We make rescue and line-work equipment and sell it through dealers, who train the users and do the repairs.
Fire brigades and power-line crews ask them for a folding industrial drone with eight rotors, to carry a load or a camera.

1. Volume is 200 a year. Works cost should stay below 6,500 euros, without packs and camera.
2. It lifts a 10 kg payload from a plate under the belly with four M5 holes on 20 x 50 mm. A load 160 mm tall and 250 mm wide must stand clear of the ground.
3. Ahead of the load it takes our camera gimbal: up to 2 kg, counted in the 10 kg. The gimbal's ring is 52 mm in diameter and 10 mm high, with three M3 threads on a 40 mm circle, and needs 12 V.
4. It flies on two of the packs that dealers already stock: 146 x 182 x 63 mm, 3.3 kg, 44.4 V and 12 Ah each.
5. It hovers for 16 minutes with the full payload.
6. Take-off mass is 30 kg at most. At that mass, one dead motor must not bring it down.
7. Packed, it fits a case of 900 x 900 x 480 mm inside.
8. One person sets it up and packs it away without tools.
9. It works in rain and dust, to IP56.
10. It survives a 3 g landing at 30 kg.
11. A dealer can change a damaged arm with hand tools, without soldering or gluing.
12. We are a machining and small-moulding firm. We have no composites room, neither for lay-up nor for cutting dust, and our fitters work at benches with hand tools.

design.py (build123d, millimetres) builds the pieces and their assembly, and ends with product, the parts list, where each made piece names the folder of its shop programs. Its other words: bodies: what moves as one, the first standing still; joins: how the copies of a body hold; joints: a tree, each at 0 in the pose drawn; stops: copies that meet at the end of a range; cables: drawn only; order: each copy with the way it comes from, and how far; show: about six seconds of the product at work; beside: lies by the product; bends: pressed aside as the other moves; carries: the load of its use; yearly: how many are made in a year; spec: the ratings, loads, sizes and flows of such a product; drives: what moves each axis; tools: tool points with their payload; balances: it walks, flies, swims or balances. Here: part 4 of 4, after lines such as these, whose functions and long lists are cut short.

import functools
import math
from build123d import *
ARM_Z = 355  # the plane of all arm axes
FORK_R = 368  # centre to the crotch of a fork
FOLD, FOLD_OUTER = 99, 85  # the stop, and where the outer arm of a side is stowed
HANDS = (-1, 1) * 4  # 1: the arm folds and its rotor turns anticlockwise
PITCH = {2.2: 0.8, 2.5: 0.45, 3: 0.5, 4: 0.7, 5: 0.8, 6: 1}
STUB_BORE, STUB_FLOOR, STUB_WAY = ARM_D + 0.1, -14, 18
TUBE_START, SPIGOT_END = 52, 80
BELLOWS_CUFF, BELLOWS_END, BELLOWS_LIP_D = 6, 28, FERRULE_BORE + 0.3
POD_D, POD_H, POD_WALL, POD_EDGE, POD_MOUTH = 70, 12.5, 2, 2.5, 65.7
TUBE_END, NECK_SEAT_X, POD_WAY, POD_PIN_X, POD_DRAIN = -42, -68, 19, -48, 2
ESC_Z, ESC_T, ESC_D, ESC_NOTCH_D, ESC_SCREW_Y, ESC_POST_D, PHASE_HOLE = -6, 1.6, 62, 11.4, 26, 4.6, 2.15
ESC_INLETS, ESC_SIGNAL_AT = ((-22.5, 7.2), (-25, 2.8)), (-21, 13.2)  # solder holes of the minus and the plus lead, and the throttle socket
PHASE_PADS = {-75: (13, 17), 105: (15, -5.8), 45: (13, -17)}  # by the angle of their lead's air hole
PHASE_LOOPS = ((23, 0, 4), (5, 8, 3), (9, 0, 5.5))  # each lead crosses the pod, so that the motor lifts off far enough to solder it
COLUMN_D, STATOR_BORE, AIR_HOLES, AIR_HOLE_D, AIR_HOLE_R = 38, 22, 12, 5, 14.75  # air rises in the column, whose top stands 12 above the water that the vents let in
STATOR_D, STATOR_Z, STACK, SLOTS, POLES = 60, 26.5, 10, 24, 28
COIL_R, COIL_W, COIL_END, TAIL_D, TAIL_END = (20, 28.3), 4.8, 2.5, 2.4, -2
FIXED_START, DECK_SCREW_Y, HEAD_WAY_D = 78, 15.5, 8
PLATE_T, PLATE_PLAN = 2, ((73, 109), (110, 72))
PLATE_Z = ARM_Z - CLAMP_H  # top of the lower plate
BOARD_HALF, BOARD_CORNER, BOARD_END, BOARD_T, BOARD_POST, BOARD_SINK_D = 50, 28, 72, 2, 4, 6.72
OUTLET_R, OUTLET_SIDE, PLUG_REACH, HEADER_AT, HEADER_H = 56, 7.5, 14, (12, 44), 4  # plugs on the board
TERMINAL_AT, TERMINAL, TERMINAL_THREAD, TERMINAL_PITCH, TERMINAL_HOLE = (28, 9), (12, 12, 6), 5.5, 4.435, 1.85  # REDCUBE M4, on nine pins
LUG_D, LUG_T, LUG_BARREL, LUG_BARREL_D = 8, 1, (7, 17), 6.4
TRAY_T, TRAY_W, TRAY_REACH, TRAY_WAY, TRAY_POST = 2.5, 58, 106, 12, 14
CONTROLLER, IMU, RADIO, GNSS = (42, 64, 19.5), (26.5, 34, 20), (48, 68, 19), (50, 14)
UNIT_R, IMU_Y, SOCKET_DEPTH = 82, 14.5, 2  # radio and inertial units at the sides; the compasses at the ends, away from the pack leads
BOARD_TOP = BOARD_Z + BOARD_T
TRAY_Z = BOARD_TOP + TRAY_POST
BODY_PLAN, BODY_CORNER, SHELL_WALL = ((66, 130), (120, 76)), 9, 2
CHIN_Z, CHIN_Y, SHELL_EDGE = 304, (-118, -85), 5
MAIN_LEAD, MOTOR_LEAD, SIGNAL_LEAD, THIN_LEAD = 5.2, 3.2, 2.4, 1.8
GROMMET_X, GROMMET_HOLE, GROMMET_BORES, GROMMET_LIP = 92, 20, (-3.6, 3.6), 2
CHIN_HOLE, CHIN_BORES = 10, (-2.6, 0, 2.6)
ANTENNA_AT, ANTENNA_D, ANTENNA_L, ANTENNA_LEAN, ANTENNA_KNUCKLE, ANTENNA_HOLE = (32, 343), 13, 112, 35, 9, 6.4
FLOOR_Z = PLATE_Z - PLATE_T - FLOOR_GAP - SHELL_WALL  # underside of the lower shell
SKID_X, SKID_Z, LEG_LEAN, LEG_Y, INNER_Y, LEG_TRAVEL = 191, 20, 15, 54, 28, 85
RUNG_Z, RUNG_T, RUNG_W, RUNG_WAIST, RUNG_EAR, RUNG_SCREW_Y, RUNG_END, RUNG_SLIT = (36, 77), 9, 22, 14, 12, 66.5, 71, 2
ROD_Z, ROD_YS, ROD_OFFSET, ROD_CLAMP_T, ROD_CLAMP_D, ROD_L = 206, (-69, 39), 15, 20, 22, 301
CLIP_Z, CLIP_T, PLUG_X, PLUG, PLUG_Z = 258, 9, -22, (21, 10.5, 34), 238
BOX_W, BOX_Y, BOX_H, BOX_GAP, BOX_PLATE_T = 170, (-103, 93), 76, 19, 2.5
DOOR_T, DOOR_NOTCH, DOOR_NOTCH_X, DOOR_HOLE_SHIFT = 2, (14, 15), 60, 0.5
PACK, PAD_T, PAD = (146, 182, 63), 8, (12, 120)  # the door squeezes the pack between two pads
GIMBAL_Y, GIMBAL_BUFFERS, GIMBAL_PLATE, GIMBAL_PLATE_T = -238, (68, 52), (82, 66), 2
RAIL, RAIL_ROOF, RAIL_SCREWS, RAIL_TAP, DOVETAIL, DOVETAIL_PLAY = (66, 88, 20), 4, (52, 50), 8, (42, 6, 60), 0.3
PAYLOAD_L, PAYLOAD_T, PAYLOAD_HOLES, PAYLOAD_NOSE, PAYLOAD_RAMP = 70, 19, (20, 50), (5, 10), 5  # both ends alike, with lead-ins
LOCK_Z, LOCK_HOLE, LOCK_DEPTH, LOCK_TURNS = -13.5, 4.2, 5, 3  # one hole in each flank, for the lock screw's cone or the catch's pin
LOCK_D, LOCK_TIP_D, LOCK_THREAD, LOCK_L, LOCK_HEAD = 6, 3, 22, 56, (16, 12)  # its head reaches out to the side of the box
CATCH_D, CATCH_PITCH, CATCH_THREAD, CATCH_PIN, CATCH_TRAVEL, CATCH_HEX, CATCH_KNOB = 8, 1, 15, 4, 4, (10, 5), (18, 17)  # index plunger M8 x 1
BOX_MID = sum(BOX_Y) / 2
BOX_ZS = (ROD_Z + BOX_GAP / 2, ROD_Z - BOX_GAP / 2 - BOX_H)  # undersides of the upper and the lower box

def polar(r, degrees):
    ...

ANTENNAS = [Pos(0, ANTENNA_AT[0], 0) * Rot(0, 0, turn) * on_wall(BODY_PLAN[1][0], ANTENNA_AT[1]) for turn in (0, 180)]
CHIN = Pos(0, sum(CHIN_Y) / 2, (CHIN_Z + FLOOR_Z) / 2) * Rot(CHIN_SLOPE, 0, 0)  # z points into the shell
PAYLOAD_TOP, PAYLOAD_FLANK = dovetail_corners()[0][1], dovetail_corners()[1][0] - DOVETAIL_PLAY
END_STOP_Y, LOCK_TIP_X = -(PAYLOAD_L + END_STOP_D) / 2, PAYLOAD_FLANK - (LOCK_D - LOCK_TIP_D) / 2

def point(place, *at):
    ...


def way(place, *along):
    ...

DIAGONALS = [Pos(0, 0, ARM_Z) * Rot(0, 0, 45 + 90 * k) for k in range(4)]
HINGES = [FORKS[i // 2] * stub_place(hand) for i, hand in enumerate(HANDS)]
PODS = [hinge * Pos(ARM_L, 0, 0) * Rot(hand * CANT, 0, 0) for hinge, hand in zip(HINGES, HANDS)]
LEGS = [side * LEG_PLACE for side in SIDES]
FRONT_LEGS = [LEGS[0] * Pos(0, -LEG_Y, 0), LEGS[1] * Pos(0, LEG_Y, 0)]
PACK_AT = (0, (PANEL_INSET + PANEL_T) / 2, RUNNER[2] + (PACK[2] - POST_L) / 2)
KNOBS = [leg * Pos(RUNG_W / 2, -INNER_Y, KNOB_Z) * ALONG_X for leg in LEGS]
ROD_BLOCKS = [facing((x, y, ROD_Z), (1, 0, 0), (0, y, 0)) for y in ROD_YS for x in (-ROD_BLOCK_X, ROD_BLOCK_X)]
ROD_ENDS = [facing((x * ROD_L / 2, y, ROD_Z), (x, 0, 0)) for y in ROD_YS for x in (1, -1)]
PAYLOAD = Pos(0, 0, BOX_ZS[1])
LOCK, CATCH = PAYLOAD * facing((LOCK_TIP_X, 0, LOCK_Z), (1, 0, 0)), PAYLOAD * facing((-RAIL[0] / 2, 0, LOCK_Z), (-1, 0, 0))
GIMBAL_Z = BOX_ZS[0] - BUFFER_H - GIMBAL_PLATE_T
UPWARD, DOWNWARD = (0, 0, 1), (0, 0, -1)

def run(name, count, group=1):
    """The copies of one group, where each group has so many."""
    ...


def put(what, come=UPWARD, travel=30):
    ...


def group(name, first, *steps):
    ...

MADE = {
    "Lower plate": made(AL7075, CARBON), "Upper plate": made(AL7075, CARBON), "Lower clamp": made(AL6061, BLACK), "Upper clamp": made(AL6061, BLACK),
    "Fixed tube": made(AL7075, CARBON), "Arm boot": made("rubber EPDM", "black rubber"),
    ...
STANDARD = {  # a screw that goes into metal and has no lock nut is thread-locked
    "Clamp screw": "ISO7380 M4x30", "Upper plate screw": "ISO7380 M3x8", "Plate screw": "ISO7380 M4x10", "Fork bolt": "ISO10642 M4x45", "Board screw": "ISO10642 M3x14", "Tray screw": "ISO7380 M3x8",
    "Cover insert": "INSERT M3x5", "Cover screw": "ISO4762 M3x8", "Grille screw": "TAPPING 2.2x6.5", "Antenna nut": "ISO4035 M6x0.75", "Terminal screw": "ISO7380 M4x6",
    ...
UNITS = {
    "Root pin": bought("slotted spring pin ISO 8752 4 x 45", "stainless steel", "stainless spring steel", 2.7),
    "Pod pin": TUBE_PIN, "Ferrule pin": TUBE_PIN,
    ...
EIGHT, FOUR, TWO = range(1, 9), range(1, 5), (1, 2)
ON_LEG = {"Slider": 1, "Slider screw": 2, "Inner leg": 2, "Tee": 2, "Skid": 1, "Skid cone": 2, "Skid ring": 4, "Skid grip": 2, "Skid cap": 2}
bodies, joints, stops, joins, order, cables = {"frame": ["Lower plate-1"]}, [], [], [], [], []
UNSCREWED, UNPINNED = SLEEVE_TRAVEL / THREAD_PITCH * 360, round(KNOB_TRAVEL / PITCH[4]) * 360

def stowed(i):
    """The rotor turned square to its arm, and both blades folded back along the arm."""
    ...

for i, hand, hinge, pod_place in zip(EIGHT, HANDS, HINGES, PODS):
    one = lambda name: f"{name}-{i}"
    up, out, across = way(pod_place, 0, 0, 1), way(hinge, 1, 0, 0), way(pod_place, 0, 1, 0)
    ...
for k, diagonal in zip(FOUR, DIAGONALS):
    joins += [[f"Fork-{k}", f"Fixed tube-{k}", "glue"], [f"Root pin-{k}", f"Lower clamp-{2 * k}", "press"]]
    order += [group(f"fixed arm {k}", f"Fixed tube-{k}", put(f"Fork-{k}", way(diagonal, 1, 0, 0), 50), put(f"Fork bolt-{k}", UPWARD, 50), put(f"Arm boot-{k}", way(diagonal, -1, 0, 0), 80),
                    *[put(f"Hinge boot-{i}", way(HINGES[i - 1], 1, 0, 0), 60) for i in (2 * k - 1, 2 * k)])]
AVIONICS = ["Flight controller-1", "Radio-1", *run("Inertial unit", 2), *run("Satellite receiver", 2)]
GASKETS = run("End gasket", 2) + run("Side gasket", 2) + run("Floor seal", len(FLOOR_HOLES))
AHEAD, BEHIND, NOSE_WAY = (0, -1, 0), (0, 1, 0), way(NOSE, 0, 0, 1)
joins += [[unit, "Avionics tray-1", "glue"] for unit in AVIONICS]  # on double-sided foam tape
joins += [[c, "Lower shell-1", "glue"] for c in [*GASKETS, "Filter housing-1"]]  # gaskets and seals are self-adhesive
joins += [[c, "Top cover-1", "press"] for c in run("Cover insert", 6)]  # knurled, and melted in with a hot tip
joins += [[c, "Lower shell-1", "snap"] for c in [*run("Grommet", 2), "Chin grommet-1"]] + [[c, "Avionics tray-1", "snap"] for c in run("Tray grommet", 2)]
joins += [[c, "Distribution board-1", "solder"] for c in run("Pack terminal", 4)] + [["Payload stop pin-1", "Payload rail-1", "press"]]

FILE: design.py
order += [
    {"put": ["Lower plate-1"]}, put(run("Board screw", 4), DOWNWARD), put(run("Board standoff", 4)), put(run("Lower clamp", 8)), put(run("Plate screw", 4), DOWNWARD),
    group("board", "Distribution board-1", put(run("Pack terminal", 4))), put("@board"), put(run("Tray standoff", 4)),
    *[put(f"@fixed arm {k}", UPWARD, 50) for k in FOUR], put(run("Upper clamp", 8)), put(run("Root pin", 4), UPWARD, 50), put(run("Clamp screw", 16), UPWARD, 40),
    group("lower shell", "Lower shell-1", {"put": ["Filter housing-1"], "path": [[-4 * v for v in NOSE_WAY], [0, 0, 50]]},
          *[put(f"{name}-1", NOSE_WAY) for name in ("Filter felt", "Filter foam", "Filter mesh", "Grille")], put(run("Grille screw", 2), NOSE_WAY),
          *[step for n, place in zip(TWO, ANTENNAS) for step in (put(f"Antenna-{n}", way(place, 1, 0, 0)), put(f"Antenna nut-{n}", way(place, -1, 0, 0), 10))], put(GASKETS)),
    put("@lower shell", DOWNWARD, 60), put(run("Leg mount", 2), DOWNWARD), put(run("Mount screw", 8), DOWNWARD), put(run("Box hanger", 4), DOWNWARD),
    # The board is wired while it lies open: the pack leads' lugs come up through the floor, and each arm's plugs through its boot and fixed tube
    put(run("Ring lug", 4)), put(run("Terminal screw", 4)), put(run("Grommet", 2), DOWNWARD), put("Chin grommet-1", way(CHIN, 0, 0, -1)),
    *[step for i, hinge in zip(EIGHT, HINGES) for step in (put(f"@arm {i}", way(hinge, 1, 0, 0), 50), put(f"Pivot screw-{2 * i - 1}"), put(f"Pivot screw-{2 * i}", DOWNWARD))],
    put("Avionics tray-1"), put(run("Tray grommet", 2)), put(run("Tray screw", 4)), put(AVIONICS), put("Upper plate-1"), put(run("Upper plate screw", 16)),
    group("cover", "Top cover-1", put(run("Cover insert", 6), DOWNWARD)), put("@cover", UPWARD, 50), put(run("Cover screw", 6), DOWNWARD, 60),
    group("gimbal mount", "Gimbal plate-1", put("Gimbal connector-1", DOWNWARD), put(run("Connector screw", 3))),
    group("floor 1", "Lower deck-1", put(run("Rod block", 4), DOWNWARD), put(run("Rod block screw", 8)), put(run("Pack runner", 2)), put(run("Gimbal buffer", 4), DOWNWARD),
          put(run("Buffer nut", 4)), put("@gimbal mount", DOWNWARD), put(run("Gimbal screw", 4), DOWNWARD)),
    group("payload mount", "Payload rail-1", put("Payload stop pin-1", (1, 0, 0), 70), put("Payload plate-1", BEHIND, 90), put("Payload lock screw-1", (1, 0, 0)),
          put(["Catch body-1", "Catch plunger-1"], (-1, 0, 0))),
    group("floor 2", "Box floor-1", put("@payload mount", DOWNWARD), put(run("Rail screw", 4)), put(run("Pack runner", 2, 3)))]

# The payload's plate slides in from the tail until the stop pin meets it and the catch drops in; the lock screw then wedges it in the dovetail
LOCK_OUT = 360 * math.ceil((RAIL[0] / 2 - LOCK_TIP_X) / PITCH[LOCK_D])
bodies |= {"payload": ["Payload plate-1"], "payload lock": ["Payload lock screw-1"], "payload catch": ["Catch plunger-1"]}
joints += [
    {"name": "payload lock", "type": "screw", "on": "frame", "moves": "payload lock", "at": point(LOCK, 0, 0, 0), "axis": way(LOCK, 0, 0, 1), "pitch": PITCH[LOCK_D], "range": [0, LOCK_OUT], "comes_out": True},
    {"name": "payload catch", "type": "slide", "on": "frame", "moves": "payload catch", "at": point(CATCH, 0, 0, 0), "axis": way(CATCH, 0, 0, 1), "range": [0, CATCH_TRAVEL]},
    {"name": "payload", "type": "slide", "on": "frame", "moves": "payload", "at": point(PAYLOAD, 0, 0, LOCK_Z), "axis": list(BEHIND), "range": [0, (RAIL[1] + PAYLOAD_L) / 2], "comes_out": True,
     "after": {"payload lock": LOCK_TURNS * 360, "payload catch": CATCH_TRAVEL}, "holds_by": ["Payload lock screw-1", "Payload plate-1"]}]
stops += [{"joint": "payload", "at": 0, "between": ["Payload plate-1", "Payload stop pin-1"]}, {"joint": "payload lock", "at": 0, "between": ["Payload lock screw-1", "Payload plate-1"]}]

for n, roof, floor, fixings in ((1, "Top deck-1", "Lower deck-1", run("Hanger screw", 4)), (2, "Box roof-1", "Box floor-1", run("Rod block screw", 8, 2))):
    pads, runners = run("Pack pad", 2, n), run("Pack runner", 4, n)
    joins += [[c, on, "glue"] for c, on in zip(pads + runners, (f"Front panel-{n}", f"Door-{n}", floor, floor, roof, roof))]  # the pads are self-adhesive
    joins += [[panel, c, "glue"] for panel, *ends in zip(run("Side panel", 2, n), run("Box post", 2, n), run("Door post", 2, n)) for c in ends]
    joins += [[f"Front panel-{n}", c, "glue"] for c in run("Box post", 2, n)]
    joins += [[pad_name, panel, "glue"] for pad_name, panel in zip(run("Side pad", 2, n), run("Side panel", 2, n))]
    struts = [put(run("Gimbal strut", 2), DOWNWARD), put(run("Strut screw", 2))] if n == 1 else []
    order += [
        group(f"roof {n}", roof, put(run("Box post", 2, n) + run("Door post", 2, n), DOWNWARD), put(run("Post screw", 4, 2 * n - 1)), put(runners[2:], DOWNWARD), *struts),
        put(f"@roof {n}", DOWNWARD, 40), put(fixings, DOWNWARD), put(run("Side panel", 2, n), DOWNWARD, 80),
        *[put(pad_name, (x, 0, 0)) for pad_name, x in zip(run("Side pad", 2, n), (-1, 1))],
        group(f"front {n}", f"Front panel-{n}", put(pads[0], BEHIND)), put(f"@front {n}", DOWNWARD, 80), put(f"@floor {n}", DOWNWARD),
        put(run("Post screw", 4, 2 * n) + (run("Strut screw", 2, 2) if n == 1 else []), DOWNWARD)]

for n, leg, side, clamp in zip(TWO, LEGS, ("right", "left"), ("Right rod clamp", "Left rod clamp")):
    down, out, ends = way(leg, 0, 0, -1), way(leg, 1, 0, 0), (way(leg, 0, -1, 0), way(leg, 0, 1, 0))
    mains, inners, tees, rungs = run("Main leg", 2, n), run("Inner leg", 2, n), run("Tee", 2, n), run("Rung", 2, n)
    name, pin, front_first = f"{side} leg", f"{side} pin", mains if n == 1 else mains[::-1]
    bodies |= {name: [c for piece, count in ON_LEG.items() for c in run(piece, count, n)], pin: [f"Leg knob-{n}"]}
    joints += [
        # The knob leaves its thread after seven turns and is drawn the rest of its way
        {"name": pin, "type": "screw", "on": "frame", "moves": pin, "at": point(KNOBS[n - 1], 0, 0, 0), "axis": out, "pitch": PITCH[4], "range": [0, UNPINNED], "comes_out": True},
        {"name": name, "type": "slide", "on": "frame", "moves": name, "at": point(leg, 0, 0, RUNG_Z[1]), "axis": down, "range": [0, LEG_TRAVEL], "lifted": True,
         "after": {pin: UNPINNED}, "holds_by": [f"Leg knob-{n}", inners[0]]}]
    stops += [{"joint": name, "at": 0, "between": [tees[0], rungs[0]]}, {"joint": name, "at": LEG_TRAVEL, "between": [f"Slider-{n}", rungs[1]]},
              {"joint": pin, "at": 0, "between": [f"Leg knob-{n}", rungs[1]]}]
    joins += [[r, m, "clamp"] for r in rungs for m in mains] + [[t, tee_name, "glue"] for t, tee_name in zip(inners, tees)]
    joins += [[c, f"Skid-{n}", "glue"] for c in tees + run("Skid cone", 2, n) + run("Skid cap", 2, n)]
    joins += [[c, m, "clamp"] for c, m in zip(run(clamp, 2), front_first)]
    joins += [[f"Plug clip-{n}", front_first[0], "clamp"], [f"Battery socket-{n}", f"Plug clip-{n}", "glue"]]
    skid_steps = [put(tees[0], ends[0], 230), put(tees[1], ends[1], 230), put(inners, way(leg, 0, 0, 1))]
    for e, end in zip((2 * n - 1, 2 * n), ends[::-1]):
        skid_steps += [put(c, end, 180) for c in (f"Skid cone-{e}", f"Skid ring-{2 * e - 1}", f"Skid grip-{e}", f"Skid ring-{2 * e}", f"Skid cap-{e}")]
    order += [  # the lower rung sits flush with the main legs' ends, and the knob's pin sets the height of the upper one
        put(mains, down, 40), *[step for m, end in zip((2 * n - 1, 2 * n), ends) for step in (put(f"Leg bolt-{m}", end), put(f"Leg nut-{m}", [-v for v in end], 10))],
        group(f"plug {n}", f"Plug clip-{n}", put([f"Battery socket-{n}", f"Battery plug-{n}"], down, 50), put(f"Plug clip screw-{n}", ends[0])), put(f"@plug {n}", down, 250),
        put(run(clamp, 2), down, 180), put(f"Slider-{n}", down, 160), put(rungs[1], down, 90), put(rungs[0], down, 50),
        group(f"skid {n}", f"Skid-{n}", *skid_steps), put(f"@skid {n}", down, 160), put(run("Slider screw", 2, n), out), put(f"Leg knob-{n}", out), put(run("Rung screw", 4, n), out)]

order += [  # the cross rods set the height of their clamps, which are pinched last
    put(run("Cross rod", 2), (1, 0, 0), 320), *[put(f"{name}-{k}", way(end, 0, 0, 1)) for k, end in zip(FOUR, ROD_ENDS) for name in ("Rod washer", "Rod screw")],
    *[put(f"Rod set screw-{k}", way(block, 1, 0, 0)) for k, block in zip(FOUR, ROD_BLOCKS)], *[put(run("Rod clamp screw", 2, n), way(leg, 1, 0, 0)) for n, leg in zip(TWO, LEGS)]]
for n in TWO:
    order += [put(f"Battery pack-{n}", BEHIND, 200), group(f"door {n}", f"Door-{n}", put(f"Pack pad-{2 * n}", AHEAD)), put(f"@door {n}", BEHIND), put(run("Door screw", 2, n), BEHIND)]
order += [put(run("Arm holder", 4))]

# Rails
#   44.4 V (50.4 V full), 88 A in hover and 139 A at peak: two packs -> XT90-S pairs on the front legs -> 10 AWG leads -> Distribution board, where each has its own
#     shunts; their protection boards limit what one feeds the other. Pulling the two XT90-S plugs is the stop on the ground; in flight the Flight controller disarms the controllers on a radio command.
#   44.4 V, 17.4 A at peak for each motor: 25 A fuse -> XT30 outlet -> 16 AWG pair through fixed tube, fork, hinge boot and arm tube -> Motor controller -> three phase leads -> Winding.
#     The controller senses the rotor from the phases, limits its current by a shunt and its heat by a thermistor, brakes electrically into the packs,
#     and drives the lamp behind the Lens; its throttle lead comes from the Flight controller.
#   12 V, 1 A each, from four fused step-down converters on the Distribution board: two, joined by diodes -> Flight controller (with the voltage, and each pack's current);
#     one -> Radio; one -> Gimbal connector.
#   5 V, 1 A: Flight controller -> the two Inertial units and the two Satellite receivers, each by its CAN lead. The Radio feeds both Antennas by coaxial leads.
LEAD_STACK = 3.3  # in a hinge the three leads lie one above the other
WORLD, OUTWARD, LEFT = Location(), (1, 0, 0), (-1, 0, 0)
SOCKET_Z, LUG_Z = TRAY_Z + TRAY_T + CONTROLLER[2] / 2, BOARD_TOP + TERMINAL[2] + LUG_BARREL_D / 2
FC_SIDE, FC_END, RADIO_SIDE = CONTROLLER[0] / 2 - SOCKET_DEPTH, CONTROLLER[1] / 2 - SOCKET_DEPTH, UNIT_R - RADIO[0] / 2 + SOCKET_DEPTH


def via(at, along, place=WORLD, body="frame"):
    return [body, point(place, *at), way(place, *along)]


def lead(d, colour, *through):
    cables.append({"d": d, "finish": f"{colour} rubber", "through": list(through)})


for i, hand, hinge, pod_place in zip(EIGHT, HANDS, HINGES, PODS):
    diagonal, arm = DIAGONALS[(i - 1) // 2], f"arm {i}"
    mouth = (diagonal * Pos(FIXED_START, hand * OUTLET_SIDE, 0)).position
    through_arm = lambda z: [
        via((FIXED_START + 14, hand * OUTLET_SIDE, z), OUTWARD, diagonal), via((FORK_R - 8, hand * OUTLET_SIDE, z), OUTWARD, diagonal),
        via((STUB_FLOOR - 2, 0, z), OUTWARD, hinge), via((BELLOWS_END, 0, z), OUTWARD, hinge, arm), via((SPIGOT_END, 0, z), OUTWARD, hinge, arm)]
    through_clamp = lambda z: [via((x, 0, z), OUTWARD, pod_place, arm) for x in (POD_PIN_X, TUBE_END)]
    for colour, pole, z, (x, y) in zip(("black", "red"), (1, -1), (0, -LEAD_STACK), ESC_INLETS):
        lead(MOTOR_LEAD, colour, *[via((r, hand * OUTLET_SIDE + pole * 2.5, BOARD_TOP + 2.6 - ARM_Z), OUTWARD, diagonal) for r in (OUTLET_R - PLUG_REACH + 2, OUTLET_R)], *through_arm(z),
             *through_clamp(z), via((x - 5, y - 1.5, ESC_Z + ESC_T + 6), (1, 0.25, 0), pod_place, arm), via((x, y, ESC_Z + ESC_T), DOWNWARD, pod_place, arm))
    east, north = math.copysign(1, mouth.X), math.copysign(1, mouth.Y)
    lead(SIGNAL_LEAD, "white", via((east * FC_SIDE, north * (24 if abs(mouth.Y) > abs(mouth.X) else 16), SOCKET_Z), (east, 0, 0)),
         via((OUTLET_R + 10, hand * OUTLET_SIDE, 6), (1, 0, -0.1), diagonal), *through_arm(LEAD_STACK), *through_clamp(LEAD_STACK),
         via((-POD_MOUTH / 2, 3.5, 5.5), (1, 0.6, 0.1), pod_place, arm), via((*ESC_SIGNAL_AT, ESC_Z + ESC_T + 3), (0.5, 0.5, -0.7), pod_place, arm))
    for (angle, pad_at), loop in zip(PHASE_PADS.items(), PHASE_LOOPS):
        hole_at = polar(AIR_HOLE_R, angle)
        lead(SIGNAL_LEAD, "black", via((*pad_at, ESC_Z + ESC_T), UPWARD, pod_place, arm), via(loop, Vector(hole_at) - Vector(pad_at), pod_place, arm),
             *[via((*hole_at, z), UPWARD, pod_place, arm) for z in (POD_H, STATOR_Z + TAIL_END)])

for side, leg, box_z, notch_z in zip((1, -1), FRONT_LEGS, BOX_ZS, (DOOR_NOTCH[1] - 5, BOX_H - DOOR_NOTCH[1] + 5)):
    for colour, pole in (("red", 1), ("black", -1)):
        x, z, bend, u = DOOR_NOTCH_X - 3 * pole, box_z + notch_z, 16 + 3 * (1 + pole), PLUG_X + 5.4 * pole
        lead(MAIN_LEAD, colour, via((side * x, BOX_MID + PACK_AT[1] + PACK[1] / 2, z), BEHIND), via((side * x, BOX_Y[1] + DOOR_T + 1, z), BEHIND),
             via((side * (x + bend), BOX_Y[1] + DOOR_T + 1 + bend, z), (side, 0, 0)), via((side * (x + 2 * bend), BOX_Y[1] + DOOR_T + 1, z), AHEAD),
             via((side * (x + 2 * bend), ROD_YS[1], z), AHEAD), via((u, side * 18, PLUG_Z - PLUG[2] - 18), (0, -side, 0), leg), via((u, 0, PLUG_Z - PLUG[2]), UPWARD, leg))
        lead(MAIN_LEAD, colour, via((u, 0, PLUG_Z + PLUG[2]), UPWARD, leg), via((u, side * 20, PLUG_Z + PLUG[2] + 20), (0, side, 0.2), leg),
             *[via((side * GROMMET_X, pole * GROMMET_BORES[0], FLOOR_Z + rise), UPWARD) for rise in (-GROMMET_LIP, SHELL_WALL + GROMMET_LIP)],
             via((side * (GROMMET_X - 17), -pole * 5, LUG_Z), (-side, -pole * 0.2, 0)),
             *[via((side * end, -pole * TERMINAL_AT[1], LUG_Z), (-side, 0, 0)) for end in (BOARD_HALF, TERMINAL_AT[0] + LUG_BARREL[0] + 3)])
    lead(SIGNAL_LEAD, "grey", via((-FC_SIDE, side * 7, SOCKET_Z), LEFT), via((IMU[1] / 2 - SOCKET_DEPTH - UNIT_R, side * IMU_Y, SOCKET_Z), LEFT))
    lead(SIGNAL_LEAD, "grey", via((-7, side * FC_END, SOCKET_Z), (0, side, 0)), via((-7, side * (UNIT_R - GNSS[0] / 2 + 1), SOCKET_Z - 4), (0, side, 0)))

(hx, hy), (ay, az) = HEADER_AT, ANTENNA_AT
from_header = lambda y: [via((hx, y, BOARD_TOP + HEADER_H), UPWARD), via((hx, y, TRAY_Z + TRAY_T), UPWARD)]
lead(SIGNAL_LEAD, "grey", via((FC_SIDE, 6, SOCKET_Z), OUTWARD), via((RADIO_SIDE, 6, SOCKET_Z), OUTWARD))
lead(SIGNAL_LEAD, "red", *from_header(hy), via((hx, FC_END, SOCKET_Z), AHEAD))
lead(SIGNAL_LEAD, "red", *from_header(-hy), via((hx + 10, 2 - hy, SOCKET_Z + 3), (1, 0.5, 0)), via((RADIO_SIDE, -6, SOCKET_Z), OUTWARD))
lead(THIN_LEAD, "black", via((UNIT_R + 14, RADIO[1] / 2 - SOCKET_DEPTH, SOCKET_Z), BEHIND), via((UNIT_R + 14, ay + 14, ARM_Z), DOWNWARD),
     via((UNIT_R + 19, ay + 4, az + 1), (0.6, -0.8, -0.1)), via((-7, 0, 0), OUTWARD, ANTENNAS[0]))
lead(THIN_LEAD, "black", via((RADIO_SIDE, 22, SOCKET_Z), LEFT), via((0, hy + 9, SOCKET_Z + 5), LEFT), via((-50, ay + 4, ARM_Z + 3), (-1, -0.4, -0.6)),
     via((-75, ay - 1, az + 5), (-1, 0, -0.2)), via((-7, 0, 0), OUTWARD, ANTENNAS[1]))
from_board = lambda x: [via((x, 2 - BOARD_END, BOARD_TOP + 2), AHEAD)]
from_radio = [via((RADIO_SIDE, -12, SOCKET_Z), LEFT), via((hx + 12, -hy + 1, SOCKET_Z - 1), (-0.9, -0.4, -0.1)), via((hx + 2, -hy - 1.5, TRAY_Z + TRAY_T), (-0.1, -0.1, -1)), via((hx + 1.5, -hy - 2, TRAY_Z - GROMMET_LIP), (-0.1, -0.2, -1)),
              via((hx - 2, -BOARD_HALF - 8, BOARD_TOP + 8), (-0.3, -1, -0.2))]
for x, colour, start in zip(CHIN_BORES, ("yellow", "black", "white"), (from_board(-1), from_board(1), from_radio)):  # 12 V pair and video lead of the gimbal
    edge = -PLATE_PLAN[0][1]
    lead(THIN_LEAD, colour, *start, via((x, edge + 8, PLATE_Z + 5), AHEAD), via((x, edge - 3.5, PLATE_Z - 3), DOWNWARD),
         *[via((x, 0, z), DOWNWARD, CHIN) for z in (SHELL_WALL + GROMMET_LIP, -GROMMET_LIP)], via((x, edge + 4, CHIN_Z - 5), (0, -1, -0.4)),
         via((x, CHIN_Y[0] - 12, CHIN_Z - 9), (0, -1, -0.3)), via((3 * x, GIMBAL_Y + 30, BOX_ZS[0] + 42), (0, -1, -0.9)), via((1.5 * x, GIMBAL_Y, GIMBAL_Z), DOWNWARD))

product = {
    "name": "Folding industrial octocopter, 1,520 mm wheelbase",
    "yearly": 200,
    "pieces": {**{name: {"folder": name.lower().replace(" ", "_"), **piece} for name, piece in MADE.items()},
               **{name: {"bought": size, **({} if size[:2] in ("OR", "IN") else {"finish": "blackened steel"})} for name, size in STANDARD.items()}, **UNITS},
    "bodies": bodies, "joins": joins, "joints": joints, "stops": stops, "order": order, "cables": cables,
    "bends": [[f"Hinge boot-{i}", f"Ferrule-{i}"] for i in EIGHT], "beside": run("Arm holder", 4),
    "drives": [{"joint": f"rotor {i}", "by": [f"Stator-{i}", f"Magnet ring-{i}"], "rated": 0.9, "peak": 1.3, "speed": 30000, "brake": False} for i in EIGHT],
    "tools": [{"on": "Payload plate-1", "at": point(PAYLOAD, 0, 0, PAYLOAD_TOP - PAYLOAD_T), "payload_kg": 10}],
    "balances": True,
    "carries": [{"on": ["Payload plate-1"], "newtons": 98}],
    "show": [
        {"move": {"right pin": UNPINNED, "left pin": UNPINNED}, "seconds": 0.4},
        {"move": {"right leg": LEG_TRAVEL, "left leg": LEG_TRAVEL}, "seconds": 0.7},
        {"move": {"right pin": 0, "left pin": 0}, "seconds": 0.4},
        {"move": {f"rotor {i}": hand * 2160 + stowed(i)[f"rotor {i}"] for i, hand in zip(EIGHT, HANDS)}, "seconds": 2.2, "steady": True},
        {"move": {**{f"lock {i}": UNSCREWED for i in EIGHT}, **{j: v for i in EIGHT for j, v in stowed(i).items() if j.startswith("blade")}}, "seconds": 0.9},
        {"move": {f"fold {i}": FOLD for i in EIGHT[1::2]}, "seconds": 1},
        {"move": {f"fold {i}": FOLD_OUTER for i in EIGHT[0::2]}, "seconds": 1}],
    "spec": {"grams": 15700,
             "volts": 44.4, "watts": 3900, "ip": 56, "run_hours": 0.27,  # in hover with the full payload
             "loads": [{"on": "Hub-1", "newtons": 50, "way": list(UPWARD)}]},  # a rotor's full thrust
}
